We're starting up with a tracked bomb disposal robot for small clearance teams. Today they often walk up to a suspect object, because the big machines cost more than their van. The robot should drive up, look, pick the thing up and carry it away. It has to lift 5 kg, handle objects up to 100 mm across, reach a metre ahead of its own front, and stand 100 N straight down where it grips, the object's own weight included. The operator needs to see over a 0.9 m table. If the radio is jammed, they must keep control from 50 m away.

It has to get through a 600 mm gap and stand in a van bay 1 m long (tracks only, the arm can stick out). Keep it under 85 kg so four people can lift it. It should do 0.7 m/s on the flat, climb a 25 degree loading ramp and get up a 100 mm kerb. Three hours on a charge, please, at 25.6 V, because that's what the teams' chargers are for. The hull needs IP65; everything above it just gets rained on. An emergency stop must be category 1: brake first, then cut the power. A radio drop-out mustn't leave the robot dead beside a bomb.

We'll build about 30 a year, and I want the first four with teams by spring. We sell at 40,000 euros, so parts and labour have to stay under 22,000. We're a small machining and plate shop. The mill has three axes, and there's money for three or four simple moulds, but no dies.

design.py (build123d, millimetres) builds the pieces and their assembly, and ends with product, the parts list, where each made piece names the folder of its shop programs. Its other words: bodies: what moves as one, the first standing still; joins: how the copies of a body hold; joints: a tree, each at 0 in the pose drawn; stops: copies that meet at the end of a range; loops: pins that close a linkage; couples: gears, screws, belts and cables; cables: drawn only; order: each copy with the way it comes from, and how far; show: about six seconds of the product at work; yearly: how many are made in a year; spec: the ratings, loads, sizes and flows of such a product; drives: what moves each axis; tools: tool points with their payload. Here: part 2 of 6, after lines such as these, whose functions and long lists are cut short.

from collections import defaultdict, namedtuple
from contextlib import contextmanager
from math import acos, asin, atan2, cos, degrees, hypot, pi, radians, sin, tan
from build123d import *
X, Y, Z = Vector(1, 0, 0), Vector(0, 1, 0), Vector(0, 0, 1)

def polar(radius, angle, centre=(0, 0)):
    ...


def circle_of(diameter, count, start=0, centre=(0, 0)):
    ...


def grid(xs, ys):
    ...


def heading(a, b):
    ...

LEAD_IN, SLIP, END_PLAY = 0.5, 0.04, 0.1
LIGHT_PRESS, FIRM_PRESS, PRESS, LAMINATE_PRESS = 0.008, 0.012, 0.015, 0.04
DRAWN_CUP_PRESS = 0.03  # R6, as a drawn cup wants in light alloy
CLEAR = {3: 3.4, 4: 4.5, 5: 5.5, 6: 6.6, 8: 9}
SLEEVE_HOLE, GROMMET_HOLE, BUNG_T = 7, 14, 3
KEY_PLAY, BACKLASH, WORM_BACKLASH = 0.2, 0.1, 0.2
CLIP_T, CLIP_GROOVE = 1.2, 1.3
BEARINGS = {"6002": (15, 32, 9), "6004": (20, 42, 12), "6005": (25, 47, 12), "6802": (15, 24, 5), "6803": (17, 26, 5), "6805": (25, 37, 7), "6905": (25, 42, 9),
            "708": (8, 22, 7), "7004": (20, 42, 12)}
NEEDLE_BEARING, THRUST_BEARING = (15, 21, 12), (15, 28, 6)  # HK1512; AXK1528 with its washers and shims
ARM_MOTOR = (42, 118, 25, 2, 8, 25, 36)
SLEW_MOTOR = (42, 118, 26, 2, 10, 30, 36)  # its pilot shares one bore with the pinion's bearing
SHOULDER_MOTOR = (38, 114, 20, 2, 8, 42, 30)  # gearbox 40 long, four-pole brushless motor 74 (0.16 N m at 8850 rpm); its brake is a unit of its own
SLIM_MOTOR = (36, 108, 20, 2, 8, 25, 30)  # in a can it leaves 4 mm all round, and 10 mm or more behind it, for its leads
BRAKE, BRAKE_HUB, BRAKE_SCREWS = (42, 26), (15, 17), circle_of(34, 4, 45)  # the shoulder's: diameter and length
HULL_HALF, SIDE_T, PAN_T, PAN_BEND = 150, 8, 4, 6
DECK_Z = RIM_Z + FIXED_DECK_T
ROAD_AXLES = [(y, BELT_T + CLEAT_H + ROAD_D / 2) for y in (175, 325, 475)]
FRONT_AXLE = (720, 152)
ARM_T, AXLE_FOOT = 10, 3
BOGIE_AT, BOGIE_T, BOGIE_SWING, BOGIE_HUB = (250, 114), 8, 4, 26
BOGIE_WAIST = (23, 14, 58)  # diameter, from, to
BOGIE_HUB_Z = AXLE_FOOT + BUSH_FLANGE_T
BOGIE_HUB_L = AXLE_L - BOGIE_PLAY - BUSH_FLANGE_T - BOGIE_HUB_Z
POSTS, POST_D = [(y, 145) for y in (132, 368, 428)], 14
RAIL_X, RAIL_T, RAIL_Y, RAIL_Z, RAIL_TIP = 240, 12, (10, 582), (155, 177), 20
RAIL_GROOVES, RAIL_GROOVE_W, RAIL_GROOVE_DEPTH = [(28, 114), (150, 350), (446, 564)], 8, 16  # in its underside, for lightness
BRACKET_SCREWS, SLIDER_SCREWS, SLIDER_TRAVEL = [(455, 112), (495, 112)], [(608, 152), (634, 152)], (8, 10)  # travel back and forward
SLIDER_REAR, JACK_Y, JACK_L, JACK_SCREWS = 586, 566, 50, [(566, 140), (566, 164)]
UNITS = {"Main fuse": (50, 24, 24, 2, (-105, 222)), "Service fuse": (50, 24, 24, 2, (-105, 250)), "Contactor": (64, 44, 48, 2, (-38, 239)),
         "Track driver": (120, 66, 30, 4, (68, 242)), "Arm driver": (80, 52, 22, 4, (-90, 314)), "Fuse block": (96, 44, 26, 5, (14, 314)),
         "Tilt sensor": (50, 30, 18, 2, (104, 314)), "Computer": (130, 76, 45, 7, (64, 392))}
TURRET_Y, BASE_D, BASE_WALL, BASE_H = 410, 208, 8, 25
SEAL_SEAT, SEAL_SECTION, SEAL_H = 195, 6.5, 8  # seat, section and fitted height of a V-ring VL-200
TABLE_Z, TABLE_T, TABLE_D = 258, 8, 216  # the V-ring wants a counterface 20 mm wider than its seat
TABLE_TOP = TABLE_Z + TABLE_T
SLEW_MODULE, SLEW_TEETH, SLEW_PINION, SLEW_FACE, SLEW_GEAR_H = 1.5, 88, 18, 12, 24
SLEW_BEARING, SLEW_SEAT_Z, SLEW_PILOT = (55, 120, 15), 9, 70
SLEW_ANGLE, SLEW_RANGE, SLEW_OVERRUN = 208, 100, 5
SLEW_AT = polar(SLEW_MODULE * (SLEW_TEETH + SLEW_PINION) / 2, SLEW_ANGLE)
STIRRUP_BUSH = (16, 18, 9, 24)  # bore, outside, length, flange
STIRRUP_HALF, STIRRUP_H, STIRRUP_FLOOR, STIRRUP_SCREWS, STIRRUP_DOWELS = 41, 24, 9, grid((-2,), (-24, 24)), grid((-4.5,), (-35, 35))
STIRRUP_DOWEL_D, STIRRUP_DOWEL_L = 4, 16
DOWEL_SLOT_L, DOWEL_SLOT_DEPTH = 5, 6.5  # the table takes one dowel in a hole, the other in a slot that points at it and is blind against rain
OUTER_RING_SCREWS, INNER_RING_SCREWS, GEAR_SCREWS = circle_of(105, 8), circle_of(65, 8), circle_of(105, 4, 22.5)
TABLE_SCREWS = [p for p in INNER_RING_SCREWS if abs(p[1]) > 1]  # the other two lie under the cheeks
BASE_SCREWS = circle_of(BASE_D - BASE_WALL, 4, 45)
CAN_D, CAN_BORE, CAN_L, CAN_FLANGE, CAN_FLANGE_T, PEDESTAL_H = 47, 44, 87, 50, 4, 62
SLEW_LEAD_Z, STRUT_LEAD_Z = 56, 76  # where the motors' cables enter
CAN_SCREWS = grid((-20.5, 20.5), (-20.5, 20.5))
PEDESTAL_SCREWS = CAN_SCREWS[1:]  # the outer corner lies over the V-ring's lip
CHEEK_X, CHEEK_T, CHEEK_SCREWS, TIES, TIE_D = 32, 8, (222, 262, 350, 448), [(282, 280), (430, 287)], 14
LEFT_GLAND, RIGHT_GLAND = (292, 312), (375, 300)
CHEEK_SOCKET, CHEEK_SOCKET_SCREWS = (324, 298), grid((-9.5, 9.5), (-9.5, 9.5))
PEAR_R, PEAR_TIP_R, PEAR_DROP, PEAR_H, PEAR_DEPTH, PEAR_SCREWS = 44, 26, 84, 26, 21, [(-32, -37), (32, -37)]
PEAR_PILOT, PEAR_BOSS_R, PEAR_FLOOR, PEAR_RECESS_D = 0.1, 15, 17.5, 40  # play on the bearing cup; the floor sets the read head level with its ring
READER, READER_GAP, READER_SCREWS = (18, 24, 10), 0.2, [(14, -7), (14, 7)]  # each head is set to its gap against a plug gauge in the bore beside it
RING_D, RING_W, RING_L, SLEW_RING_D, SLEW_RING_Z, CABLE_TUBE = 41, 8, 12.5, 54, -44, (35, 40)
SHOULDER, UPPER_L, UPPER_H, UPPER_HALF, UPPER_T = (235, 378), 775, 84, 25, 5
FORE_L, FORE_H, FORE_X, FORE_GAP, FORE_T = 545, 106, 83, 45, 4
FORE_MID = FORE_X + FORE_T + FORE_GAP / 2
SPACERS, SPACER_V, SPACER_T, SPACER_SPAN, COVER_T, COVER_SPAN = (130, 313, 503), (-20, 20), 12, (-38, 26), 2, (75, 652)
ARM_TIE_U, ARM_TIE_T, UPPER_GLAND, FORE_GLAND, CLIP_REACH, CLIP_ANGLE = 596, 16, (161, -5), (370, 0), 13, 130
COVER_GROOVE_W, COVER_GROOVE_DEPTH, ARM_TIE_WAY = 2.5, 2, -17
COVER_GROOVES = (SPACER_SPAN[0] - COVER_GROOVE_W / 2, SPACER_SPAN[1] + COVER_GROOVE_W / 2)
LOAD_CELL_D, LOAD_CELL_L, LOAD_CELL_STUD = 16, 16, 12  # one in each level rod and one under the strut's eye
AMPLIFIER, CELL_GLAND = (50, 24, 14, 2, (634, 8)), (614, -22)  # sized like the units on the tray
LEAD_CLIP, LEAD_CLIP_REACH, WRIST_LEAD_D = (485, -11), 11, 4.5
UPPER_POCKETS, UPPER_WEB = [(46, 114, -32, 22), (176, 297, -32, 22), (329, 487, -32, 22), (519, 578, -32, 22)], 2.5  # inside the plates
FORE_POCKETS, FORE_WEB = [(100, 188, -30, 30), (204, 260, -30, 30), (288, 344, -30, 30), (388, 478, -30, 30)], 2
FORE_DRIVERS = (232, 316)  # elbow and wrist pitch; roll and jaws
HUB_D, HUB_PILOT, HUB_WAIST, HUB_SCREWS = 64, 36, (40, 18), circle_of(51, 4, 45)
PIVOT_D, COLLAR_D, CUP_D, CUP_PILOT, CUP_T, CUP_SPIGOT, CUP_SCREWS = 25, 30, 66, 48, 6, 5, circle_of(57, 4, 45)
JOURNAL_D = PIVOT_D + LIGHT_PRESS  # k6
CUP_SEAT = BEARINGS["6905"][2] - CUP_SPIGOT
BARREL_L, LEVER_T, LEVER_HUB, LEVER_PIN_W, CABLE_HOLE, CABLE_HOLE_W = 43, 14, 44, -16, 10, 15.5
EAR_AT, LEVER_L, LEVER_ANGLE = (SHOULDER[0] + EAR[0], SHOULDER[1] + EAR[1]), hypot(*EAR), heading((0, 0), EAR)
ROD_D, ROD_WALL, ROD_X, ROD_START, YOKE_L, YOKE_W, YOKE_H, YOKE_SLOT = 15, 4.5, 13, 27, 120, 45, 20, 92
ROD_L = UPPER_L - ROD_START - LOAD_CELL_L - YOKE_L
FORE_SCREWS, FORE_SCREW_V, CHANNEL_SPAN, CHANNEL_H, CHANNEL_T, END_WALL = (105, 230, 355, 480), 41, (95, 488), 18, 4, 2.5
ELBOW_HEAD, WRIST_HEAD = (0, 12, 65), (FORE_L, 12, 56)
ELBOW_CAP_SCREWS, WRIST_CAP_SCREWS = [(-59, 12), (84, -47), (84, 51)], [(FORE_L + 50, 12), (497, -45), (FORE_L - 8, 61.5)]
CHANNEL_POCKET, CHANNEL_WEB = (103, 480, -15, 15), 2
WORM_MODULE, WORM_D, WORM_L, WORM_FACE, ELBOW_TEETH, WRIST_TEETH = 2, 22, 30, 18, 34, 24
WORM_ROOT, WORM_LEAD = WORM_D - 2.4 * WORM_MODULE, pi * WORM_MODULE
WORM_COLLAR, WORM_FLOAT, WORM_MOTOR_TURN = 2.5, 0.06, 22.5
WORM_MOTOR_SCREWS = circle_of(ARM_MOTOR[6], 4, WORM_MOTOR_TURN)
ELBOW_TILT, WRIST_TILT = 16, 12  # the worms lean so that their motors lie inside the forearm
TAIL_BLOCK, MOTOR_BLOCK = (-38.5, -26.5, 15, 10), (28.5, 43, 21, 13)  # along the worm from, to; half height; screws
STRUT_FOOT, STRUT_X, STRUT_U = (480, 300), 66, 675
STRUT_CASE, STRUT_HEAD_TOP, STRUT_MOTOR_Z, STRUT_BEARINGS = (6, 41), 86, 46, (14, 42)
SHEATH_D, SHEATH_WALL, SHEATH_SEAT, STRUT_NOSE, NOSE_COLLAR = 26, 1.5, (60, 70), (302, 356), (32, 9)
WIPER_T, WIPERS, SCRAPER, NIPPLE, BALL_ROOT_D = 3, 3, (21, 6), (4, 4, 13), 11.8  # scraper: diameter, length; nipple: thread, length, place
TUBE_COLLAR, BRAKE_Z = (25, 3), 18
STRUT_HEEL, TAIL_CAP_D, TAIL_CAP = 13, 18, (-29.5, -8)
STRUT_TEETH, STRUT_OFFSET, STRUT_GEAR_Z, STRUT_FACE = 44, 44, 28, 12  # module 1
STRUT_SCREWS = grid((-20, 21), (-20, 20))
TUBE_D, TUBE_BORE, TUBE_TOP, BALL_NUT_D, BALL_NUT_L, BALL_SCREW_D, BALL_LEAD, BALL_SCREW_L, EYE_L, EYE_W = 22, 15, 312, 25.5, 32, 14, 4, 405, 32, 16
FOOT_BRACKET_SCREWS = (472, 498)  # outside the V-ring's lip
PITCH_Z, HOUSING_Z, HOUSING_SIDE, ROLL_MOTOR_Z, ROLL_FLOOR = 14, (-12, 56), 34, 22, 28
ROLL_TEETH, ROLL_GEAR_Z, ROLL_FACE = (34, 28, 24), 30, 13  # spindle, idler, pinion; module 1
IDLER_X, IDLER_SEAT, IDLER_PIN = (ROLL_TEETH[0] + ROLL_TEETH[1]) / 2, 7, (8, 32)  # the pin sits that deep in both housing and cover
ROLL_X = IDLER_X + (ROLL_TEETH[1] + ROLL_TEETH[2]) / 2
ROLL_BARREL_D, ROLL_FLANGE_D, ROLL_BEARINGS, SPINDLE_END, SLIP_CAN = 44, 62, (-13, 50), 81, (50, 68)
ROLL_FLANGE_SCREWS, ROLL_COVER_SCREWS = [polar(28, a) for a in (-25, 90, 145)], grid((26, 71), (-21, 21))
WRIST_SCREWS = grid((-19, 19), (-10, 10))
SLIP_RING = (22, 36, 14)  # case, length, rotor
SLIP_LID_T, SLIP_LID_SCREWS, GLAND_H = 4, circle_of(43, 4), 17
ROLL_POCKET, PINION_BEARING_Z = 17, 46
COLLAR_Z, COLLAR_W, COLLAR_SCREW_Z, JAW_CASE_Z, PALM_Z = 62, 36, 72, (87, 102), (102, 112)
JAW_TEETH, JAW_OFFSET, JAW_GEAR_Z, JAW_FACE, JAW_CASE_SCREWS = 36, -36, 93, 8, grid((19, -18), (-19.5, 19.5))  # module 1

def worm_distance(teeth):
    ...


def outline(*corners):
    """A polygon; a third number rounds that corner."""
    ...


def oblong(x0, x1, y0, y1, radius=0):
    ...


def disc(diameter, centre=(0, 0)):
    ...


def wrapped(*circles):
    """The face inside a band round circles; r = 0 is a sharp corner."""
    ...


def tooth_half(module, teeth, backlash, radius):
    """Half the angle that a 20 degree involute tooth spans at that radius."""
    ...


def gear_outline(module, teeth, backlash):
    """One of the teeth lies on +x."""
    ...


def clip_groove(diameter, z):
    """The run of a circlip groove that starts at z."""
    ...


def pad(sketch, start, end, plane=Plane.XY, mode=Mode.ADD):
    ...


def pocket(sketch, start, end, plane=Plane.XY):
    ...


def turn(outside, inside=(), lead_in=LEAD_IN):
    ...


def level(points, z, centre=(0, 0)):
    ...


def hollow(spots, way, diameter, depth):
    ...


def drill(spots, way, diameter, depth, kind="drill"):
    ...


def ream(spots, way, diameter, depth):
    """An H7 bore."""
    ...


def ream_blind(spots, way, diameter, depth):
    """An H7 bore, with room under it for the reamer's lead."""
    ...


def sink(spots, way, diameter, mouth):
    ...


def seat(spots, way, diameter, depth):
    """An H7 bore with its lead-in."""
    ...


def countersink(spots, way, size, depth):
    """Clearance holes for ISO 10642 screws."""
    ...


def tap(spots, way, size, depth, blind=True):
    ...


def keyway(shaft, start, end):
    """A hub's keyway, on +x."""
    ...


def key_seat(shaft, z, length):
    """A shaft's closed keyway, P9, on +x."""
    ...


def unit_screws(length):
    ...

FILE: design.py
def make_bogie():
    """Rocker for the two rear road wheels; its horns stop against the rail posts."""
    axle = (ROAD_AXLES[1][0] - BOGIE_AT[0], ROAD_AXLES[1][1] - BOGIE_AT[1])
    reach = hypot(POSTS[1][0] - BOGIE_AT[0], POSTS[1][1] - BOGIE_AT[1])
    horn = polar(reach, heading(BOGIE_AT, POSTS[1]) - 2 * degrees(asin(POST_D / 2 / reach)) - BOGIE_SWING)
    right = [(*axle, 14), (*horn, POST_D / 2), (70, 25, -30)]
    with BuildPart() as bogie:
        pad(wrapped((0, -66, -40), *right, (0, 0, 23), *[(-y, z, r) for y, z, r in right[::-1]]), 0, BOGIE_T)
        drill([(0, 0, 0)], Z, BOGIE_HUB + 0.2, BOGIE_T)
        drill([(y, -13, 0) for y in (-37, 37)], Z, 16, BOGIE_T)
        tap(level([axle, (-axle[0], axle[1])], 0), Z, 8, BOGIE_T, blind=False)
    return bogie.part


def make_bogie_hub():
    step, length = ARM_T - BOGIE_HUB_Z, BOGIE_HUB_L
    with BuildPart() as hub:
        turn([(BOGIE_HUB, 0, step), (BOGIE_HUB + 3, step, BOGIE_WAIST[1]), BOGIE_WAIST, (BOGIE_HUB + 3, BOGIE_WAIST[2], length)], [(17, 0, length)])
    return hub.part


def make_wheel_bracket():
    with BuildPart() as bracket:
        pad(wrapped((*ROAD_AXLES[2], 14), (*BRACKET_SCREWS[1], 12), (*BRACKET_SCREWS[0], 12)), 0, ARM_T)
        tap(level(BRACKET_SCREWS + [ROAD_AXLES[2]], 0), Z, 8, ARM_T, blind=False)
    return bracket.part


def make_tension_slider():
    y, z = FRONT_AXLE
    with BuildPart() as slider:
        pad(outline((SLIDER_REAR, z - 15, 2), (y + 15, z - 15, 15), (y + 15, z + 15, 15), (SLIDER_REAR, z + 15, 2)), 0, ARM_T)
        pocket(oblong(SLIDER_SCREWS[0][0] - SLIDER_TRAVEL[1] - 4.5, SLIDER_SCREWS[1][0] + SLIDER_TRAVEL[0] + 4.5, z - 4.5, z + 4.5, 4.5), 0, ARM_T)
        tap([(y, z, 0)], Z, 8, ARM_T, blind=False)
    return slider.part


def make_jack_block():
    z = FRONT_AXLE[1]
    with BuildPart() as block:
        pad(oblong(JACK_Y - 7, JACK_Y + 7, z - 19, z + 19, 2), 0, RAIL_T)
        drill(level(JACK_SCREWS, 0), Z, CLEAR[5], RAIL_T)
        tap([(JACK_Y - 7, z, RAIL_T / 2)], X, 6, 14, blind=False)
    return block.part


def sleeve(diameter, bore, length):
    with BuildPart() as tube:
        turn([(diameter, 0, length)], [(bore, 0, length)])
    return tube.part


def make_rail_post():
    return sleeve(POST_D, 8.5, RAIL_X - HULL_HALF)


def make_side_rail():
    (low, high), middle = RAIL_Z, sum(RAIL_Z) / 2
    lugs = [c for y, z in POSTS for c in ((y - 11, low, 3), (y - 11, z - 11, 11), (y + 11, z - 11, 11), (y + 11, low, 3))]
    with BuildPart() as rail:
        pad(outline((RAIL_Y[0], low), *lugs, (RAIL_Y[1], low), (RAIL_Y[1], high), (RAIL_Y[0], high)), 0, RAIL_T)
        for ends in RAIL_GROOVES:
            pocket(oblong((RAIL_T - RAIL_GROOVE_W) / 2, (RAIL_T + RAIL_GROOVE_W) / 2, *ends, RAIL_GROOVE_W / 2), low, low + RAIL_GROOVE_DEPTH, Plane.ZX)
        drill(level(POSTS, 0), Z, CLEAR[8], RAIL_T)
        for y, way in zip(RAIL_Y, (X, -X)):
            tap([(y, middle, RAIL_T / 2)], way, 4, 10)
    return rail.part


def make_rail_tip():
    half = (RAIL_Z[1] - RAIL_Z[0]) / 2
    with BuildPart() as tip:
        pad(outline((0, -half), (RAIL_TIP, -half, 4), (RAIL_TIP, half, 4), (0, half)), -RAIL_T / 2, RAIL_T / 2)
        drill([(RAIL_TIP, 0, 0)], -X, CLEAR[4], RAIL_TIP)
        drill([(RAIL_TIP, 0, 0)], -X, 7.5, 8)
    return tip.part


# ---------------------------------------------------------------- turret
def make_turret_base():
    step = TABLE_Z - DECK_Z - SEAL_H
    with BuildPart() as base:
        turn([(BASE_D, 0, step), (SEAL_SEAT, step, BASE_H)], [(BASE_D - 2 * BASE_WALL, 0, BASE_H)])
        tap(level(BASE_SCREWS, 0), Z, 4, 12)
    return base.part


SLEW_SPIGOT = (SLEW_PILOT - SLIP, -3, 0)


def make_slew_gear():
    """Fixed to the deck; the slewing bearing sits inside it. Its teeth are induction-hardened."""
    foot = SLEW_GEAR_H - SLEW_FACE
    with BuildPart() as gear:
        turn([SLEW_SPIGOT, (127, 0, foot)], [(60, -3, foot)], lead_in=0)
        pad(gear_outline(SLEW_MODULE, SLEW_TEETH, BACKLASH), foot, SLEW_GEAR_H)
        seat([(0, 0, SLEW_GEAR_H)], -Z, SLEW_BEARING[1], SLEW_GEAR_H - SLEW_SEAT_Z)
        drill([(0, 0, SLEW_SEAT_Z)], -Z, 92, 5)
        chamfer(gear.edges().group_by(Axis.Z)[0], LEAD_IN)
        tap(level(OUTER_RING_SCREWS, 0), Z, 5, SLEW_SEAT_Z, blind=False)
        tap(level(GEAR_SCREWS, 0), Z, 6, SLEW_SEAT_Z, blind=False)
    return gear.part


def spur_gear(module, teeth, face, bore, hub=(), keyed=True):
    """hub: runs (diameter, from, to), low to high."""
    with BuildPart() as gear:
        pad(gear_outline(module, teeth, BACKLASH), 0, face)
        start, end = (min(0, hub[0][1]), hub[-1][2]) if hub else (0, face)
        for diameter, *ends in hub:
            pad(disc(diameter), *ends)
        if len(hub) > 1:
            chamfer([e for e in gear.edges().filter_by(GeomType.CIRCLE) if abs(e.radius - hub[-1][0] / 2) < 0.1 and round(e.center().Z, 3) in (start, end)], LEAD_IN)
        seat([(0, 0, end)], -Z, bore, end - start)
        sink([(0, 0, start)], Z, bore, bore + 2 * LEAD_IN)
        if keyed:
            keyway(bore, start, end)
    return gear.part


SLEW_JOURNALS = [(STIRRUP_BUSH[0], -STIRRUP_FLOOR, 0), (BEARINGS["6803"][0] + FIRM_PRESS, SLEW_FACE + 2, SLEW_FACE + BEARINGS["6803"][2] + 2.5)]


def make_slew_pinion():
    """Runs between a ball bearing in the table and a bush in the stirrup. Its teeth are induction-hardened; the motor's shaft is keyed and bonded along its whole bore."""
    journal, face = BEARINGS["6803"][0], SLEW_FACE + 1
    return spur_gear(SLEW_MODULE, SLEW_PINION, face, SLEW_MOTOR[4], [SLEW_JOURNALS[0], (journal + 2.5, face, face + 1), SLEW_JOURNALS[1]])


def make_pinion_stirrup():
    """Hangs under the table, x outward; its ends meet the two stop screws in the deck."""
    half, floor = STIRRUP_HALF, STIRRUP_FLOOR - STIRRUP_H - END_PLAY
    with BuildPart() as stirrup:
        pad(outline((-11.3, -half, 2), (2, -half, 2), (11.3, -14, 20), (11.3, 14, 20), (2, half, 2), (-11.3, half, 2)), -STIRRUP_H, 0)
        pocket(oblong(-20, 20, -17, 17), floor, 0)
        seat([(0, 0, floor)], -Z, STIRRUP_BUSH[1], STIRRUP_H + floor)
        ream(level(STIRRUP_DOWELS, 0), -Z, STIRRUP_DOWEL_D, STIRRUP_H)
        drill(level(STIRRUP_SCREWS, 0), -Z, CLEAR[5], STIRRUP_H)
        drill(level(STIRRUP_SCREWS, -STIRRUP_H), Z, 9.5, 6)
    return stirrup.part


def make_cable_tube():
    """Centres the table on the bearing, leads the harness up and carries the encoder ring."""
    bore, outside = CABLE_TUBE
    with BuildPart() as tube:
        turn([(outside, SLEW_RING_Z, SLEW_RING_Z + RING_W), (outside + 4, SLEW_RING_Z + RING_W, -8), (SLEW_BEARING[0] - SLIP, -8, -2), (78, -2, 0), (outside + 4 - SLIP, 0, TABLE_T)],
             [(bore, SLEW_RING_Z, TABLE_T)])
        drill(level(TABLE_SCREWS, 0), -Z, CLEAR[5], 2)
    return tube.part


FOOT_BRACKET_X = 2 * STRUT_X - CHEEK_X - CHEEK_T + 2 * END_PLAY
UPRIGHT_SCREWS = grid((-CHEEK_X - CHEEK_T / 2, CHEEK_X + CHEEK_T / 2), [y - TURRET_Y for y in CHEEK_SCREWS]) + \
    grid((FOOT_BRACKET_X + CHEEK_T / 2,), [y - TURRET_Y for y in FOOT_BRACKET_SCREWS])
SLEW_MOTOR_SCREWS, SHOULDER_MOTOR_SCREWS, SLIM_MOTOR_SCREWS = [circle_of(motor[6], 4, 45) for motor in (SLEW_MOTOR, SHOULDER_MOTOR, SLIM_MOTOR)]
STIRRUP_AT = Pos(*SLEW_AT) * Rot(0, 0, SLEW_ANGLE)
DOWEL_SLOT = [(STIRRUP_AT * Pos(*STIRRUP_DOWELS[1]) * Pos(0, side * (DOWEL_SLOT_L - STIRRUP_DOWEL_D) / 2)).position for side in (1, -1)]


def make_turret_table():
    tail, half = CHEEK_X + CHEEK_T + 5, CAN_FLANGE / 2 + 1
    stirrup = lambda points: [(STIRRUP_AT * Pos(*p)).position for p in points]
    with BuildPart() as table:
        pad(disc(TABLE_D), 0, TABLE_T)
        pad(oblong(-tail, tail, -200, 0, 8), 0, TABLE_T)
        pad(oblong(0, FOOT_BRACKET_X + CHEEK_T + 5, 20, 98, 8), 0, TABLE_T)
        pad(Pos(*SLEW_AT) * oblong(-half, half, -half, half, 5), 0, TABLE_T)
        ream([(0, 0, 0)], Z, CABLE_TUBE[1] + 4, TABLE_T)
        ream([(*SLEW_AT, 0)], Z, BEARINGS["6803"][1], TABLE_T)
        ream(stirrup(STIRRUP_DOWELS[:1]), Z, STIRRUP_DOWEL_D, TABLE_T)
        pocket(wrapped(*[(p.X, p.Y, STIRRUP_DOWEL_D / 2) for p in DOWEL_SLOT]), 0, DOWEL_SLOT_DEPTH)
        tap(stirrup(STIRRUP_SCREWS), Z, 5, TABLE_T, blind=False)
        drill(level(TABLE_SCREWS, 0), Z, CLEAR[5], TABLE_T)
        countersink(level(UPRIGHT_SCREWS, 0), Z, 5, TABLE_T)
        countersink(level(circle_of(SLEW_MOTOR[6], 4, SLEW_ANGLE + 45) + PEDESTAL_SCREWS, 0, SLEW_AT), Z, 3, TABLE_T)  # all clear of the seal's lip
    return table.part


def can_flange(centre=(0, 0)):
    half = CAN_FLANGE / 2
    return Pos(*centre) * oblong(-half, half, -half, half, 4)


def make_motor_pedestal():
    with BuildPart() as pedestal:
        pad(can_flange(), 0, PEDESTAL_H)
        drill([(0, 0, 0)], Z, CAN_BORE, PEDESTAL_H)
        tap(level(PEDESTAL_SCREWS, 0), Z, 3, 9)
        tap(level(CAN_SCREWS, PEDESTAL_H), -Z, 3, 7)
        drill([(0, CAN_FLANGE / 2, SLEW_LEAD_Z)], -Y, SLEEVE_HOLE, 6)  # cable way
    return pedestal.part


def make_motor_can():
    with BuildPart() as can:
        pad(can_flange(), 0, CAN_FLANGE_T)
        pad(disc(CAN_D), CAN_FLANGE_T, CAN_L)
        fillet(can.edges().group_by(Axis.Z)[-1], 3)
        seat([(0, 0, 0)], Z, CAN_BORE, CAN_L - 3)
        drill(level(CAN_SCREWS, 0), Z, CLEAR[3], CAN_FLANGE_T)
    return can.part


def cheek_blank(nose):
    """What both cheeks share; nose is the outline's front end."""
    pad(wrapped((212, TABLE_TOP, 0), *nose, (345, 368, -30), (SHOULDER[0] + 12, SHOULDER[1], 62), (*EAR_AT, 15), (*SHOULDER, 48), (222, 286, 16)), 0, CHEEK_T)
    ream(level([SHOULDER], 0), Z, CUP_PILOT, CHEEK_T)
    ream(level([EAR_AT], 0), Z, 8, CHEEK_T)
    tap(level(CUP_SCREWS, 0, SHOULDER), Z, 4, CHEEK_T, blind=False)
    tap([(y, TABLE_TOP, CHEEK_T / 2) for y in CHEEK_SCREWS], Y, 5, 14)


READER_HOLE = (SHOULDER[0], SHOULDER[1] - 70)


def make_left_cheek():
    with BuildPart() as cheek:
        cheek_blank([(458, TABLE_TOP, 0), (433, 305, 25)])
        drill(level(TIES + [READER_HOLE], 0), Z, CLEAR[8], CHEEK_T)
        drill(level([CHEEK_SOCKET], 0), Z, 15, CHEEK_T)
        drill(level([LEFT_GLAND], 0), Z, GROMMET_HOLE, CHEEK_T)  # the arm's harness comes out here
        tap(level(PEAR_SCREWS, 0, SHOULDER), Z, 4, CHEEK_T, blind=False)
        tap(level(CHEEK_SOCKET_SCREWS, 0, CHEEK_SOCKET), Z, 3, CHEEK_T, blind=False)
    return cheek.part


def make_right_cheek():
    with BuildPart() as cheek:
        cheek_blank([(STRUT_FOOT[0] + 22, TABLE_TOP, 0), (*STRUT_FOOT, 20)])
        pad(oblong(STRUT_FOOT[0], STRUT_FOOT[0] + 27, TABLE_TOP, TABLE_TOP + 22), 0, CHEEK_T)
        tap(level(TIES, 0), Z, 8, CHEEK_T, blind=False)
        ream(level([STRUT_FOOT], 0), Z, 12, CHEEK_T)
        drill(level([RIGHT_GLAND], 0), Z, GROMMET_HOLE, CHEEK_T)  # way for the strut motor's cable
    return cheek.part


def make_strut_bracket():
    y = STRUT_FOOT[0]
    with BuildPart() as bracket:
        pad(wrapped((y - 27, TABLE_TOP, 0), (y + 27, TABLE_TOP, 0), (*STRUT_FOOT, 20)), 0, CHEEK_T)
        ream(level([STRUT_FOOT], 0), Z, 12, CHEEK_T)
        tap([(y, TABLE_TOP, CHEEK_T / 2) for y in FOOT_BRACKET_SCREWS], Y, 5, 14)
    return bracket.part


def make_turret_tie():
    return sleeve(TIE_D, 8.5, 2 * CHEEK_X)


PEAR_READER_SCREWS = [(y, -x - RING_D / 2 - READER_GAP) for x, y in READER_SCREWS]


def make_shoulder_cover():
    """Pear-shaped cover over the shoulder's encoder; it centres on the bearing cup and carries the read head."""
    left, right = PEAR_SCREWS
    with BuildPart() as cover:
        pad(wrapped((0, 0, PEAR_R), (0, -PEAR_DROP, PEAR_TIP_R)), 0, PEAR_H)
        pad(disc(40), PEAR_H, PEAR_H + 3)
        fillet(cover.faces().filter_by(Plane.XY).sort_by(Axis.Z)[1].outer_wire().edges(), 3)
        pocket(wrapped((0, 0, (CUP_D + PEAR_PILOT) / 2), (*left, -PEAR_BOSS_R), (0, -PEAR_DROP, PEAR_TIP_R - 4), (*right, -PEAR_BOSS_R)), 0, PEAR_FLOOR)
        pocket(disc(PEAR_RECESS_D), PEAR_FLOOR, PEAR_DEPTH)
        drill(level(PEAR_SCREWS, PEAR_H), -Z, CLEAR[4], PEAR_H)
        drill(level(PEAR_SCREWS, PEAR_H), -Z, 7.5, 3)
        tap(level(PEAR_READER_SCREWS, PEAR_H), -Z, 3, PEAR_H - PEAR_FLOOR, blind=False)
    return cover.part


# ---------------------------------------------------------------- pivots and upper arm
def cup_bore(top):
    bore = BEARINGS["6905"][1]
    return [(bore - PRESS, -CUP_SPIGOT, CUP_SEAT), (bore - 6, CUP_SEAT, top)]


def make_bearing_cup():
    with BuildPart() as cup:
        turn([(CUP_PILOT - SLIP, -CUP_SPIGOT, 0), (CUP_D, 0, CUP_T)], cup_bore(CUP_T))
        drill(level(CUP_SCREWS, CUP_T), -Z, CLEAR[4], CUP_T)
    return cup.part


def make_bearing_cap():
    with BuildPart() as cap:
        turn([(CUP_PILOT - SLIP, -CUP_SPIGOT, 0), (CUP_D, 0, CUP_T), (44, CUP_T, 11)], cup_bore(8.5) + [(0, 8.5, 11)])
        drill(level(CUP_SCREWS, CUP_T), -Z, CLEAR[4], CUP_T)
    return cap.part


def make_elbow_barrel():
    with BuildPart() as barrel:
        turn([(CUP_PILOT - SLIP, -CUP_SPIGOT, 0), (CUP_D + 8, 0, BARREL_L)], cup_bore(14) + [(CUP_D + 2, 14, BARREL_L)])
        tap(level(CUP_SCREWS, 0), Z, 4, 9)
    return barrel.part


SHOULDER_SEAT = CHEEK_X + CHEEK_T - CUP_SPIGOT  # where the shoulder's bearings begin
UPPER_OUT, BEARING_W, PIVOT_KEY = UPPER_HALF + UPPER_T, BEARINGS["6905"][2], 25
FORE_SEAT = FORE_GAP / 2 + FORE_T - CUP_SPIGOT  # where the forearm's bearings begin, from its middle
WHEEL_KEY_W = FORE_MID - 6


def make_shoulder_shaft():
    right, left = SHOULDER_SEAT + BEARING_W, -SHOULDER_SEAT - BEARING_W - RING_L
    with BuildPart() as shaft:
        turn([(JOURNAL_D, left - 3.5, left - CLIP_GROOVE), clip_groove(PIVOT_D, left - CLIP_GROOVE), (JOURNAL_D, left, UPPER_OUT), (COLLAR_D, UPPER_OUT, SHOULDER_SEAT),
              (JOURNAL_D, SHOULDER_SEAT, right), clip_groove(PIVOT_D, right), (JOURNAL_D, right + CLIP_GROOVE, right + 3.5)], [(12, left - 3.5, right + 3.5)])
        key_seat(PIVOT_D, 0, PIVOT_KEY)
    return shaft.part


def make_shoulder_spacer():
    return sleeve(COLLAR_D, PIVOT_D + 0.1, SHOULDER_SEAT - UPPER_OUT)


def make_shoulder_hub():
    waist, half = HUB_WAIST[0], HUB_WAIST[1] / 2
    with BuildPart() as hub:
        turn([(HUB_PILOT - SLIP, -UPPER_OUT, -UPPER_HALF), (HUB_D, -UPPER_HALF, -half), (waist, -half, half), (HUB_D, half, UPPER_HALF), (HUB_PILOT - SLIP, UPPER_HALF, UPPER_OUT)],
             [(PIVOT_D, -UPPER_OUT, UPPER_OUT)])
        keyway(PIVOT_D, -UPPER_OUT, UPPER_OUT)
        drill(level(circle_of(51, 4), UPPER_HALF), -Z, 10, 2 * UPPER_HALF)  # for lightness
        for side in (1, -1):
            tap(level(HUB_SCREWS, side * UPPER_HALF), -side * Z, 5, 13)
    return hub.part


def upper_plate_blank(inside):
    """What both plates share; z = 0 is the left face, and inside gives from where to where a pocket of some depth runs."""
    pad(wrapped((0, 0, UPPER_H / 2), (UPPER_L, 0, UPPER_H / 2)), 0, UPPER_T)
    for field in UPPER_POCKETS:
        pocket(oblong(*field, 11), *inside(UPPER_T - UPPER_WEB))
    for v in COVER_GROOVES:
        pocket(wrapped(*[(u, v, COVER_GROOVE_W / 2) for u in COVER_SPAN]), *inside(COVER_GROOVE_DEPTH))
    ream([(0, 0, 0)], Z, HUB_PILOT, UPPER_T)
    ream([(UPPER_L, 0, 0)], Z, CUP_PILOT, UPPER_T)
    ream([(STRUT_U, 0, 0)], Z, 20, UPPER_T)
    drill(level(grid(SPACERS, SPACER_V), 0), Z, CLEAR[5], UPPER_T)
    drill([(ARM_TIE_U, 0, 0)], Z, CLEAR[8], UPPER_T)


def make_left_arm_plate():
    with BuildPart() as plate:
        upper_plate_blank(lambda depth: (UPPER_T - depth, UPPER_T))
        countersink(level(HUB_SCREWS, 0), Z, 5, UPPER_T)
        tap(level(CUP_SCREWS, 0, (UPPER_L, 0)), Z, 4, UPPER_T, blind=False)
        drill(level([UPPER_GLAND], 0), Z, GROMMET_HOLE, UPPER_T)
    return plate.part


def make_right_arm_plate():
    with BuildPart() as plate:
        upper_plate_blank(lambda depth: (0, depth))
        countersink(level(HUB_SCREWS, UPPER_T), -Z, 5, UPPER_T)
        drill(level(CUP_SCREWS, 0, (UPPER_L, 0)), Z, CLEAR[4], UPPER_T)
        drill(level([CELL_GLAND], 0), Z, SLEEVE_HOLE, UPPER_T)
        tap(level(unit_screws(AMPLIFIER[0]), 0, AMPLIFIER[4]), Z, 3, UPPER_T, blind=False)
    return plate.part


def harness_way(x, thickness):
    """A hole for a grommet, counterbored to leave as much as a cheek is thick."""
    drill([(x, 0, thickness / 2)], -Z, GROMMET_HOLE + 6, thickness - CHEEK_T)
    drill([(x, 0, thickness / 2)], -Z, GROMMET_HOLE, thickness)


def make_arm_spacer():
    """x lies across the arm, y along its hinges."""
    front, back = SPACER_SPAN
    with BuildPart() as spacer:
        pad(oblong(front, back, -UPPER_HALF, UPPER_HALF), -SPACER_T / 2, SPACER_T / 2)
        harness_way(0, SPACER_T)
        for side in (1, -1):
            tap([(v, side * UPPER_HALF, 0) for v in SPACER_V], -side * Y, 5, 13)
        tap([(front, 0, 0)], X, 4, 8)
        tap([(back, 0, 0)], -X, 4, 8)
    return spacer.part

def make_arm_cover():
    """Its edges are bonded with epoxy into grooves in both plates, so that the arm is a closed box."""
    half = UPPER_HALF + COVER_GROOVE_DEPTH - 0.2
    with BuildPart() as cover:
        pad(oblong(*COVER_SPAN, -half, half, 2), 0, COVER_T)
        drill([(u, 0, 0) for u in (*SPACERS, ARM_TIE_U)], Z, CLEAR[4], COVER_T)
    return cover.part


def make_arm_tie():
    """Joins the plates beside the strut's pin; x lies across the arm, y along its hinges."""
    front, back = SPACER_SPAN
    with BuildPart() as tie:
        pad(oblong(front, back, -UPPER_HALF, UPPER_HALF), -ARM_TIE_T / 2, ARM_TIE_T / 2)
        harness_way(ARM_TIE_WAY, ARM_TIE_T)
        for side in (1, -1):
            tap([(0, side * UPPER_HALF, 0)], -side * Y, 8, 14)
        tap([(front, 0, 0)], X, 4, 8)
        tap([(back, 0, 0)], -X, 4, 8)
    return tie.part


PIN_END = STRUT_X + EYE_W / 2 + 0.2


def make_strut_pin():
    neck = STRUT_X - EYE_W / 2 - 0.2
    with BuildPart() as pin:
        turn([(24, -UPPER_OUT - 2.5, -UPPER_OUT), (20 - SLIP, -UPPER_OUT, UPPER_OUT), clip_groove(20, UPPER_OUT), (20 - SLIP, UPPER_OUT + CLIP_GROOVE, neck), (12 - SLIP, neck, PIN_END)])
        tap([(0, 0, PIN_END)], -Z, 6, 16)
    return pin.part


def forearm_journal():
    """The runs of a pivot shaft inside the forearm."""
    end = FORE_MID + FORE_SEAT + BEARING_W
    return [(JOURNAL_D, FORE_X - CUP_SEAT, end), clip_groove(PIVOT_D, end), (JOURNAL_D, end + CLIP_GROOVE, end + 3.5)]


def make_elbow_shaft():
    """Held level by the lever; the harness crosses the elbow inside it."""
    left, collar = -UPPER_HALF - BEARING_W, UPPER_HALF + BEARING_W
    runs = [(JOURNAL_D, left - 3.5, left - CLIP_GROOVE), clip_groove(PIVOT_D, left - CLIP_GROOVE), (JOURNAL_D, left, collar), (COLLAR_D, collar, FORE_X - CUP_SEAT), *forearm_journal()]
    with BuildPart() as shaft:
        turn(runs, [(0, runs[0][1], 6), (14, 6, runs[-1][2])])
        key_seat(PIVOT_D, WHEEL_KEY_W, PIVOT_KEY)
        drill([(-PIVOT_D / 2, 0, w) for w in (CABLE_HOLE_W, FORE_MID - CABLE_HOLE_W)], X, CABLE_HOLE, PIVOT_D / 2)
        ream([(PIVOT_D / 2, 0, LEVER_PIN_W)], -X, 8, PIVOT_D)
    return shaft.part


def make_level_lever():
    with BuildPart() as lever:
        pad(wrapped((0, 0, LEVER_HUB / 2), (LEVER_L, 0, 11)), -LEVER_T / 2, LEVER_T / 2)
        pad(disc(LEVER_HUB - 4), 2.5 - UPPER_HALF, UPPER_HALF - 2.5)
        pad(disc(COLLAR_D), -UPPER_HALF, UPPER_HALF)
        seat([(0, 0, UPPER_HALF)], -Z, PIVOT_D, 2 * UPPER_HALF)
        seat([(LEVER_L, 0, LEVER_T / 2)], -Z, 10, LEVER_T)
        drill([(-LEVER_HUB / 2, 0, CABLE_HOLE_W)], X, CABLE_HOLE, LEVER_HUB / 2)
        ream([(-LEVER_HUB / 2, 0, LEVER_PIN_W)], X, 8, LEVER_HUB)
    return lever.part


def make_level_rod():
    with BuildPart() as rod:
        turn([(ROD_D, 0, ROD_L)], [(ROD_D - 2 * ROD_WALL, 0, ROD_L)], lead_in=0)
        tap([(0, 0, 0)], Z, 8, 20)
        tap([(0, 0, ROD_L)], -Z, 8, 20)
    return rod.part


def make_rod_yoke():
    half = YOKE_H / 2
    with BuildPart() as yoke:
        pad(outline((-YOKE_L, -half), (half, -half, half), (half, half, half), (-YOKE_L, half)), -YOKE_W / 2, YOKE_W / 2)
        pocket(oblong(-YOKE_SLOT, YOKE_H, -LEVER_T / 2 - 1.1, LEVER_T / 2 + 1.1, 6.5), -half, half, Plane.XZ)
        ream([(0, 0, YOKE_W / 2)], -Z, 8, YOKE_W)
        tap([(-YOKE_L, 0, w) for w in (-ROD_X, ROD_X)], X, 8, 17)
    return yoke.part


def make_rod_spacer():
    return sleeve(11, 8.2, CHEEK_X - ROD_X - 6)


def make_middle_rod_spacer():
    return sleeve(11, 8.2, 2 * (ROD_X - 6))


# ---------------------------------------------------------------- strut
def strut_outline():
    return oblong(-26, STRUT_OFFSET + CAN_FLANGE / 2, -CAN_FLANGE / 2, CAN_FLANGE / 2, 4)


def make_strut_case():
    bottom, top = STRUT_CASE
    half, floor, (_, bore, width) = CAN_FLANGE / 2, STRUT_GEAR_Z - 2, BEARINGS["6004"]
    with BuildPart() as case:
        pad(strut_outline(), bottom, top)
        pad(oblong(-STRUT_HEEL, STRUT_HEEL, -half, half), -STRUT_HEEL, bottom)
        drill([(0, 0, top), (STRUT_OFFSET, 0, top)], -Z, STRUT_TEETH + 3, top - floor)
        pocket(oblong(0, STRUT_OFFSET, -14, 14), floor, top)
        seat([(0, 0, floor)], -Z, bore - PRESS, width)
        drill([(0, 0, STRUT_BEARINGS[0])], -Z, bore - 8, 4.5)
        drill([(0, 0, -STRUT_HEEL)], Z, BALL_SCREW_D + 2, 30)
        seat([(0, 0, -STRUT_HEEL)], Z, TAIL_CAP_D, STRUT_HEEL + TAIL_CAP[1])
        drill([(STRUT_OFFSET, 0, floor)], -Z, 13, floor - BRAKE_Z)
        seat([(STRUT_OFFSET, 0, bottom)], Z, BRAKE[0], BRAKE_Z - bottom)
        countersink(level(BRAKE_SCREWS, floor, (STRUT_OFFSET, 0)), -Z, 3, floor - BRAKE_Z)
        drill(level(STRUT_SCREWS, bottom), Z, CLEAR[4], top - bottom)
        for side in (1, -1):
            tap([(0, side * half, 0)], -side * Y, 8, half - 6, blind=False)
    return case.part


def make_strut_head():
    bottom, (_, bore, width), motor = STRUT_CASE[1], BEARINGS["6004"], (STRUT_OFFSET, 0)
    lip = STRUT_BEARINGS[1] + width
    with BuildPart() as head:
        pad(strut_outline(), bottom, SHEATH_SEAT[1])
        pad(can_flange(motor), bottom, STRUT_HEAD_TOP)
        seat([(0, 0, bottom)], Z, bore - PRESS, lip - bottom)
        drill([(0, 0, lip)], Z, bore - 8, TUBE_COLLAR[1] + 1)
        drill([(0, 0, lip)], Z, TUBE_D + 1, SHEATH_SEAT[1] - lip)
        ream([(0, 0, SHEATH_SEAT[1])], -Z, SHEATH_D + 0.1, SHEATH_SEAT[1] - SHEATH_SEAT[0])
        drill([(*motor, STRUT_HEAD_TOP)], -Z, CAN_BORE, STRUT_HEAD_TOP - STRUT_MOTOR_Z)
        ream([(*motor, bottom)], Z, SHOULDER_MOTOR[2], STRUT_MOTOR_Z - bottom)
        countersink(level(SHOULDER_MOTOR_SCREWS, bottom, motor), Z, 3, STRUT_MOTOR_Z - bottom)
        tap(level(STRUT_SCREWS, bottom), Z, 4, 12)
        tap(level(CAN_SCREWS, STRUT_HEAD_TOP, motor), -Z, 3, 7)
        drill([(STRUT_OFFSET + CAN_FLANGE / 2, 0, STRUT_LEAD_Z)], -X, SLEEVE_HOLE, 6)  # cable way
    return head.part


def make_strut_tube():
    """Turns inside the sheath and carries the ball nut. Its collar passes the arm's weight through the upper bearing's ring and the gear's hub to the angular contact bearing."""
    journal, _, width = BEARINGS["6004"]
    first, shoulder = STRUT_BEARINGS[0], STRUT_BEARINGS[1] + width
    neck = shoulder + TUBE_COLLAR[1]
    with BuildPart() as tube:
        turn([(journal + LIGHT_PRESS, first - 3.5, first - CLIP_GROOVE), clip_groove(journal, first - CLIP_GROOVE), (journal + LIGHT_PRESS, first, shoulder),
              (TUBE_COLLAR[0], shoulder, neck), (TUBE_D, neck, TUBE_TOP)], [(TUBE_BORE, first - 3.5, TUBE_TOP)])
        tap([(0, 0, TUBE_TOP)], -Z, 20, 12)
        key_seat(journal, STRUT_GEAR_Z + STRUT_FACE / 2, 10)
    return tube.part


def make_strut_sheath():
    """The strut's outer tube, which stands still."""
    with BuildPart() as tube:
        turn([(SHEATH_D, SHEATH_SEAT[0], TUBE_TOP - 1)], [(SHEATH_D - 2 * SHEATH_WALL, SHEATH_SEAT[0], TUBE_TOP - 1)], lead_in=0)
    return tube.part


def make_strut_nose():
    """Covers the nut and holds the wipers; with its two set screws slackened it slides up the screw and bares the nut's grease nipple."""
    (start, end), (collar, height) = STRUT_NOSE, NOSE_COLLAR
    with BuildPart() as nose:
        turn([(collar, start, start + height), (SHEATH_D + 2.5, start + height, end)], [(SHEATH_D + 0.1, start, end - 2), (BALL_SCREW_D + 1, end - 2, end)], lead_in=0.3)
        for side in (1, -1):
            tap([(side * collar / 2, 0, start + height / 2)], -side * X, 3, 4, blind=False)
    return nose.part


def make_screw_wiper():
    """Oiled felt, bored to the screw's root. Three together are over two leads long, and swell into its groove."""
    with BuildPart() as felt:
        pad(disc(SHEATH_D + 0.3), -WIPER_T, 0)
        drill([(0, 0, 0)], -Z, BALL_ROOT_D, WIPER_T)
    return felt.part


def make_strut_tail_cap():
    """Closes the gear case over the screw's tail."""
    start, end = TAIL_CAP
    with BuildPart() as cap:
        turn([(TAIL_CAP_D + LAMINATE_PRESS, start, end)], [(0, start, start + 1.5), (BALL_SCREW_D + 1, start + 1.5, end)])
    return cap.part


def make_strut_gear():
    return spur_gear(1, STRUT_TEETH, STRUT_FACE, BEARINGS["6004"][0], hub=[(26, -2, STRUT_FACE + 2)])


def make_strut_pinion():
    return spur_gear(1, STRUT_TEETH, STRUT_FACE, SHOULDER_MOTOR[4])


def make_strut_eye():
    with BuildPart() as eye:
        pad(wrapped((-EYE_L, 9, 0), (-EYE_L, -9, 0), (0, 0, 12)), -EYE_W / 2, EYE_W / 2)
        seat([(0, 0, -EYE_W / 2)], Z, 12, EYE_W)
        tap([(-EYE_L, 0, 0)], X, 8, LOAD_CELL_STUD + 3)
    return eye.part


# ---------------------------------------------------------------- forearm
ELBOW_MESH = Rot(0, 0, -ELBOW_TILT)  # x along the worm toward its motor, y from the wheel to the worm
WRIST_MESH = Pos(FORE_L, 0) * Rot(0, 180, 0) * Rot(0, 0, -WRIST_TILT)
MESHES = ((ELBOW_MESH, ELBOW_TEETH), (WRIST_MESH, WRIST_TEETH))
BLOCK_SCREWS = [tuple((mesh * Pos((start + end) / 2, worm_distance(teeth) + side * spread)).position)[:2]
                for mesh, teeth in MESHES for start, end, _, spread in (TAIL_BLOCK, MOTOR_BLOCK) for side in (1, -1)]
BLOCK_DOWELS = [tuple((mesh * Pos((start + end) / 2, worm_distance(teeth))).position)[:2] for mesh, teeth in MESHES for start, end, _, _ in (TAIL_BLOCK, MOTOR_BLOCK)]
EDGE_SCREWS = grid(FORE_SCREWS, (-FORE_SCREW_V, FORE_SCREW_V))


def forearm_outline(inset=0):
    (start, end), half = CHANNEL_SPAN, FORE_H / 2 - inset
    elbow, wrist = [(u, v, r - inset) for u, v, r in (ELBOW_HEAD, WRIST_HEAD)]
    return wrapped(elbow, (end, -half, 0), wrist, (end, half, 0), (start, half, 0))


def forearm_plate_blank(inside):
    pad(forearm_outline(), 0, FORE_T)
    for field in FORE_POCKETS:
        pocket(oblong(*field, 11), *inside)
    for u in (0, FORE_L):
        ream([(u, 0, 0)], Z, CUP_PILOT, FORE_T)
        tap(level(CUP_SCREWS, 0, (u, 0)), Z, 4, FORE_T, blind=False)
    drill(level(EDGE_SCREWS, 0), Z, CLEAR[4], FORE_T)
    drill(level(BLOCK_SCREWS, 0), Z, CLEAR[5], FORE_T)
    ream(level(BLOCK_DOWELS, 0), Z, 6, FORE_T)
    drill(level(ELBOW_CAP_SCREWS + WRIST_CAP_SCREWS, 0), Z, CLEAR[3], FORE_T)


def make_left_forearm_plate():
    with BuildPart() as plate:
        forearm_plate_blank((FORE_WEB, FORE_T))
        drill(level([FORE_GLAND], 0), Z, GROMMET_HOLE, FORE_T)
        tap(level([LEAD_CLIP], 0), Z, 4, FORE_T, blind=False)
        tap([p for u in FORE_DRIVERS for p in level(unit_screws(UNITS["Arm driver"][0]), 0, (u, 0))], Z, 3, FORE_T, blind=False)
    return plate.part


def make_right_forearm_plate():
    with BuildPart() as plate:
        forearm_plate_blank((0, FORE_T - FORE_WEB))
        tap([p for u in (0, FORE_L) for p in level(PEAR_READER_SCREWS, 0, (u, 0))], Z, 3, FORE_T, blind=False)
    return plate.part


def make_forearm_channel():
    """z = 0 is its back, y lies along the hinges."""
    half = FORE_GAP / 2
    with BuildPart() as channel:
        pad(oblong(-half, half, 0, CHANNEL_H), *CHANNEL_SPAN, Plane.YZ)
        pocket(oblong(CHANNEL_T - half, half - CHANNEL_T, CHANNEL_T, CHANNEL_H), *CHANNEL_SPAN, Plane.YZ)
        pocket(oblong(*CHANNEL_POCKET, 7), CHANNEL_WEB, CHANNEL_T)
        for side in (1, -1):
            tap([(u, side * half, FORE_H / 2 - FORE_SCREW_V) for u in FORE_SCREWS], -side * Y, 4, CHANNEL_T, blind=False)
    return channel.part


def forearm_end(start, end, screws):
    half = FORE_GAP / 2
    with BuildPart() as cap:
        pad(forearm_outline(), -half, half)
        pocket(forearm_outline(END_WALL), -half, half)
        pad(oblong(start, end, -FORE_H, FORE_H), -half, half, mode=Mode.INTERSECT)
        for screw in screws:
            pad(disc(9, screw), -half, half)
        drill(level(screws, half), -Z, 2.3, FORE_GAP)
    return cap.part


def make_elbow_end_cover():
    return forearm_end(-FORE_H, CHANNEL_SPAN[0] - 0.4, ELBOW_CAP_SCREWS)


def make_wrist_end_cover():
    return forearm_end(CHANNEL_SPAN[1] + 0.4, FORE_L + FORE_H, WRIST_CAP_SCREWS)


def make_worm():
    """One start, right-handed, with a thrust collar at each end, bored and keyed right through; a groove faces +x at z = 0."""
    root, tip, slope = WORM_ROOT / 2, WORM_D / 2 + WORM_MODULE, tan(radians(20))
    gap = lambda r: WORM_LEAD / 4 + (r - WORM_D / 2) * slope
    groove = Plane.XZ * outline((root, -gap(root)), (tip + 0.5, -gap(tip + 0.5)), (tip + 0.5, gap(tip + 0.5)), (root, gap(root)))
    one_turn = Solid.sweep(groove, Wire([Edge.make_helix(WORM_LEAD, WORM_LEAD, WORM_D / 2)]), is_frenet=True)

    def journal(face):
        collar = face - THRUST_BEARING[2] - WORM_FLOAT / 2
        return [(17, WORM_L / 2 - 1, collar - WORM_COLLAR), (2 * tip, collar - WORM_COLLAR, collar), (NEEDLE_BEARING[0], collar, face + NEEDLE_BEARING[2])]

    with BuildPart() as worm:
        turn([(2 * tip, -WORM_L / 2, WORM_L / 2)])
        for k in range(-3, 3):
            add(Pos(0, 0, k * WORM_LEAD) * one_turn, mode=Mode.SUBTRACT)
        turn([*[(d, -b, -a) for d, a, b in journal(-TAIL_BLOCK[1])[::-1]], *journal(MOTOR_BLOCK[0])], lead_in=0.3)
        drill([(0, 0, TAIL_BLOCK[0])], Z, ARM_MOTOR[4], MOTOR_BLOCK[1] - TAIL_BLOCK[0])
        keyway(ARM_MOTOR[4], TAIL_BLOCK[0], MOTOR_BLOCK[1])
    return worm.part


def worm_wheel(teeth, cable_way):
    """Its rim is throated and its teeth wrap the worm, so that they bear along a line."""
    pitch, centres, half = WORM_MODULE * teeth / 2, worm_distance(teeth), WORM_FACE / 2
    radii = [pitch + WORM_MODULE * (k / 2 - 1.25) for k in range(6)]
    worm = Plane((centres, 0, 0), -X, Y).location

    def gap(angle):
        """A tooth gap, screwed on round the worm by that angle; it widens with the wheel's pitch there."""
        play = WORM_BACKLASH + 4.5 * WORM_D * (1 - cos(radians(angle))) / teeth
        flanks = [[Vector(*polar(r, side * (180 / teeth - tooth_half(WORM_MODULE, teeth, play, r)))) for r in radii] for side in (1, -1)]
        wire = Wire([*[Edge.make_spline(flank) for flank in flanks], *[Edge.make_line(flanks[0][k], flanks[1][k]) for k in (0, -1)]])
        return worm * Pos(0, 0, WORM_LEAD * angle / 360) * Rot(0, 0, angle) * worm.inverse() * wire

    gash = Solid.make_loft([gap(angle) for angle in range(-60, 61, 20)])
    with BuildPart() as wheel:
        turn([(COLLAR_D, -FORE_SEAT, 1 - FORE_SEAT), (38, 1 - FORE_SEAT, -half), (2 * pitch + 2.5 * WORM_MODULE, -half, half)], lead_in=0)
        Torus(centres, WORM_D / 2 - WORM_MODULE, mode=Mode.SUBTRACT)
        add([Rot(0, 0, 360 * (k + 0.5) / teeth) * gash for k in range(teeth)], mode=Mode.SUBTRACT)
        seat([(0, 0, -FORE_SEAT)], Z, PIVOT_D, FORE_SEAT + half)
        keyway(PIVOT_D, -FORE_SEAT, half)
        if cable_way:
            drill([(-19, 0, -CABLE_HOLE_W + 0.5)], X, CABLE_HOLE, 12)
            for side in (1, -1):
                revolve(Plane.XZ * outline((19, side * 4), (pitch - 7, side * 4), (pitch - 7, side * half), (19, side * half)), Axis.Z, mode=Mode.SUBTRACT)
    return wheel.part


def make_elbow_wheel():
    return worm_wheel(ELBOW_TEETH, True)


def make_wrist_wheel():
    return worm_wheel(WRIST_TEETH, False)


def worm_block_blank(start, end, half, spread):
    """z lies along the worm, y along the hinges; a dowel in each side, level with the worm, sets the centre distance and takes the thrust."""
    pad(oblong(-half, half, -FORE_GAP / 2, FORE_GAP / 2), start, end)
    for side in (1, -1):
        tap([(x, side * FORE_GAP / 2, (start + end) / 2) for x in (-spread, spread)], -side * Y, 5, 7.5)
        ream([(0, side * FORE_GAP / 2, (start + end) / 2)], -side * Y, 6, 6)
        hollow([(0, side * FORE_GAP / 2, (start + end) / 2)], -side * Y, 6, 9.7)  # room for the reamer's lead


def make_worm_tail_block():
    start, end = TAIL_BLOCK[:2]
    with BuildPart() as block:
        worm_block_blank(*TAIL_BLOCK)
        seat([(0, 0, start)], Z, NEEDLE_BEARING[1] - DRAWN_CUP_PRESS, end - start)
    return block.part


def make_worm_motor_block():
    start, end = MOTOR_BLOCK[:2]
    pilot = end - ARM_MOTOR[3] - 0.5
    with BuildPart() as block:
        worm_block_blank(*MOTOR_BLOCK)
        ream([(0, 0, end)], -Z, ARM_MOTOR[2], end - pilot)
        seat([(0, 0, pilot)], -Z, NEEDLE_BEARING[1] - DRAWN_CUP_PRESS, pilot - start)
        countersink(level(WORM_MOTOR_SCREWS, start), Z, 3, end - start)
    return block.part


def make_wrist_shaft():
    flange = HOUSING_SIDE + 10
    with BuildPart() as shaft:
        turn([(20 - SLIP, HOUSING_SIDE - 3, HOUSING_SIDE), (54, HOUSING_SIDE, flange), (COLLAR_D, flange, FORE_X - CUP_SEAT), *forearm_journal()],
             [(12, HOUSING_SIDE - 3, forearm_journal()[-1][2])])
        key_seat(PIVOT_D, WHEEL_KEY_W, PIVOT_KEY)
        tap(level(WRIST_SCREWS, HOUSING_SIDE), Z, 5, 10, blind=False)
    return shaft.part


# ---------------------------------------------------------------- wrist and gripper
WEDGE_TOP, WEDGE_NOSE, WEDGE_UNDER = ROLL_X + CAN_FLANGE / 2, 77, 15
HOUSING_SCREWS = [(v, HOUSING_SIDE - 6, PITCH_Z + u) for u, v in WRIST_SCREWS]


def roll_pocket(play=0):
    """The gears' room; it closes in round the idler, so that the cradle seals all round the barrel's window."""
    half = ROLL_POCKET - play
    return outline((IDLER_X - half, -half, half), (ROLL_X + half, -half, 4.2), (ROLL_X + half, half, 4.2), (IDLER_X - half, half, half))


def make_wrist_housing():
    """The roll drive's gear case, and the cradle of the barrel."""
    (rear, front), half, motor = HOUSING_Z, CAN_FLANGE / 2, (ROLL_X, 0)
    with BuildPart() as housing:
        pad(outline((WEDGE_UNDER, -half), (WEDGE_TOP, -half, 4), (WEDGE_TOP, half, 4), (40, half, 11), (30, HOUSING_SIDE), (-29, HOUSING_SIDE, 4), (-29, 4), (WEDGE_UNDER, 4)), rear, front)
        pocket(outline((WEDGE_TOP, ROLL_MOTOR_Z), (WEDGE_TOP, front), (WEDGE_NOSE, front)), -half, half, Plane.XZ)
        ream([(0, 0, rear)], Z, ROLL_BARREL_D, front - rear)
        drill([(*motor, rear)], Z, CAN_BORE, 20)
        drill([(*motor, rear)], Z, SLIM_MOTOR[0] + 1, ROLL_MOTOR_Z - rear)
        pocket(roll_pocket(), ROLL_FLOOR, front)
        ream([(*motor, ROLL_FLOOR)], -Z, SLIM_MOTOR[2], ROLL_FLOOR - ROLL_MOTOR_Z)
        countersink(level(SLIM_MOTOR_SCREWS, ROLL_FLOOR, motor), -Z, 3, ROLL_FLOOR - ROLL_MOTOR_Z)
        ream_blind([(IDLER_X, 0, ROLL_FLOOR)], -Z, IDLER_PIN[0], IDLER_SEAT)
        tap(level(CAN_SCREWS, rear, motor) + level(ROLL_FLANGE_SCREWS, rear), Z, 3, 8)
        tap(level(ROLL_COVER_SCREWS, front), -Z, 3, 7)
        seat([(0, HOUSING_SIDE, PITCH_Z)], -Y, 20, 3.5)
        drill([(ROLL_X, half, 0)], -Y, SLEEVE_HOLE, 6)  # cable way
        drill(HOUSING_SCREWS, Y, CLEAR[5], 6)
        drill(HOUSING_SCREWS, -Y, 9.5, 14)
    return housing.part


def make_wrist_cover():
    """Its boss fills the mouth of the gear case, and holds the roll pinion's outer bearing and the outer end of the idler's pin."""
    (_, bore, width), boss = BEARINGS["6802"], PINION_BEARING_Z - HOUSING_Z[1]
    with BuildPart() as cover:
        pad(oblong(WEDGE_UNDER, WEDGE_NOSE, -CAN_FLANGE / 2, CAN_FLANGE / 2, 2), 0, 3)
        pad(roll_pocket(SLIP / 2), boss, 0)
        pocket(disc(ROLL_BARREL_D + 0.1), boss, 3)
        ream_blind([(IDLER_X, 0, boss)], Z, IDLER_PIN[0], IDLER_SEAT)
        seat([(ROLL_X, 0, boss)], Z, bore, width + 2)
        drill(level(ROLL_COVER_SCREWS, 0), Z, CLEAR[3], 3)
    return cover.part


BARREL_REAR = HOUSING_Z[0] - 4


def make_roll_barrel():
    _, bore, width = BEARINGS["6805"]
    lip = ROLL_BEARINGS[1] + width
    with BuildPart() as barrel:
        turn([(ROLL_FLANGE_D, BARREL_REAR, HOUSING_Z[0]), (ROLL_BARREL_D - SLIP, HOUSING_Z[0], lip + 3)], [(bore + PRESS, BARREL_REAR, lip), (bore - 5, lip, lip + 3)])  # G7: the outer rings slide in
        drill(level(ROLL_FLANGE_SCREWS, BARREL_REAR), Z, CLEAR[3], 4)
        pocket(oblong(-13, 13, ROLL_GEAR_Z - 2, ROLL_GEAR_Z + ROLL_FACE + 2, 3.5), 0, ROLL_BARREL_D, Plane.YZ)  # the idler reaches in here
    return barrel.part


def make_slip_ring_can():
    diameter, length = SLIP_CAN
    bore, rear, front, floor = BEARINGS["6805"][1], BARREL_REAR - length, ROLL_BEARINGS[0], BARREL_REAR - SLIP_RING[1] + 10
    with BuildPart() as can:
        turn([(diameter, rear, BARREL_REAR - 6), (ROLL_FLANGE_D, BARREL_REAR - 6, BARREL_REAR), (bore - 0.1, BARREL_REAR, front)],
             [(diameter - 14, rear, floor), (SLIP_RING[0] + 0.2, floor, BARREL_REAR), (bore - 5, BARREL_REAR, front)])
        drill(level(ROLL_FLANGE_SCREWS, BARREL_REAR), -Z, CLEAR[3], 6)
        tap([(-diameter / 2, 0, BARREL_REAR - SLIP_RING[1] / 2)], X, 4, 16, blind=False)  # the slip ring's set screw
        tap(level(SLIP_LID_SCREWS, rear), Z, 3, 10)
    return can.part


def make_slip_ring_lid():
    with BuildPart() as lid:
        pad(disc(SLIP_CAN[0] + 2), 0, SLIP_LID_T)
        tap([(0, 0, SLIP_LID_T)], -Z, 12, SLIP_LID_T, blind=False)  # for a cable gland M12 x 1.5
        drill(level(SLIP_LID_SCREWS, 0), Z, CLEAR[3], SLIP_LID_T)
    return lid.part


SPINDLE_JOURNALS = [(BEARINGS["6805"][0] + FIRM_PRESS, z, z + BEARINGS["6805"][2]) for z in ROLL_BEARINGS]
COLLAR_SEAT = (BEARINGS["6805"][0] - SLIP, SPINDLE_JOURNALS[1][2], SPINDLE_END)


def make_roll_spindle():
    journal, _, width = BEARINGS["6805"]
    rear, front = ROLL_BEARINGS
    with BuildPart() as spindle:
        turn([SPINDLE_JOURNALS[0], (journal + 3, rear + width, front), SPINDLE_JOURNALS[1], COLLAR_SEAT])
        pad(gear_outline(1, ROLL_TEETH[0], BACKLASH), ROLL_GEAR_Z - 1, ROLL_GEAR_Z + ROLL_FACE + 1)
        seat([(0, 0, rear)], Z, SLIP_RING[2], SPINDLE_END - rear)
        for side in (1, -1):
            tap([(0, side * journal / 2, COLLAR_SCREW_Z)], -side * Y, 5, 8, blind=False)
    return spindle.part


IDLER_BORE, IDLER_HUB = 10, (18, ROLL_FLOOR + 1 + END_PLAY - ROLL_GEAR_Z, PINION_BEARING_Z - 1 - END_PLAY - ROLL_GEAR_Z)
ROLL_JOURNAL = (BEARINGS["6802"][0] + LIGHT_PRESS, PINION_BEARING_Z - ROLL_GEAR_Z, PINION_BEARING_Z - ROLL_GEAR_Z + BEARINGS["6802"][2])


def make_roll_idler():
    """Runs on two flanged bushes; its teeth, like those of pinion and spindle, are induction-hardened."""
    return spur_gear(1, ROLL_TEETH[1], ROLL_FACE, IDLER_BORE, hub=[IDLER_HUB], keyed=False)


def make_roll_pinion():
    face = ROLL_FACE + 1
    return spur_gear(1, ROLL_TEETH[2], face, SLIM_MOTOR[4], [(BEARINGS["6802"][0] + 2.5, face, ROLL_JOURNAL[1]), ROLL_JOURNAL])


def jaw_case_outline():
    return outline((JAW_OFFSET - 24, -24, 24), (24, -24, 4), (24, 24, 4), (JAW_OFFSET - 24, 24, 24))
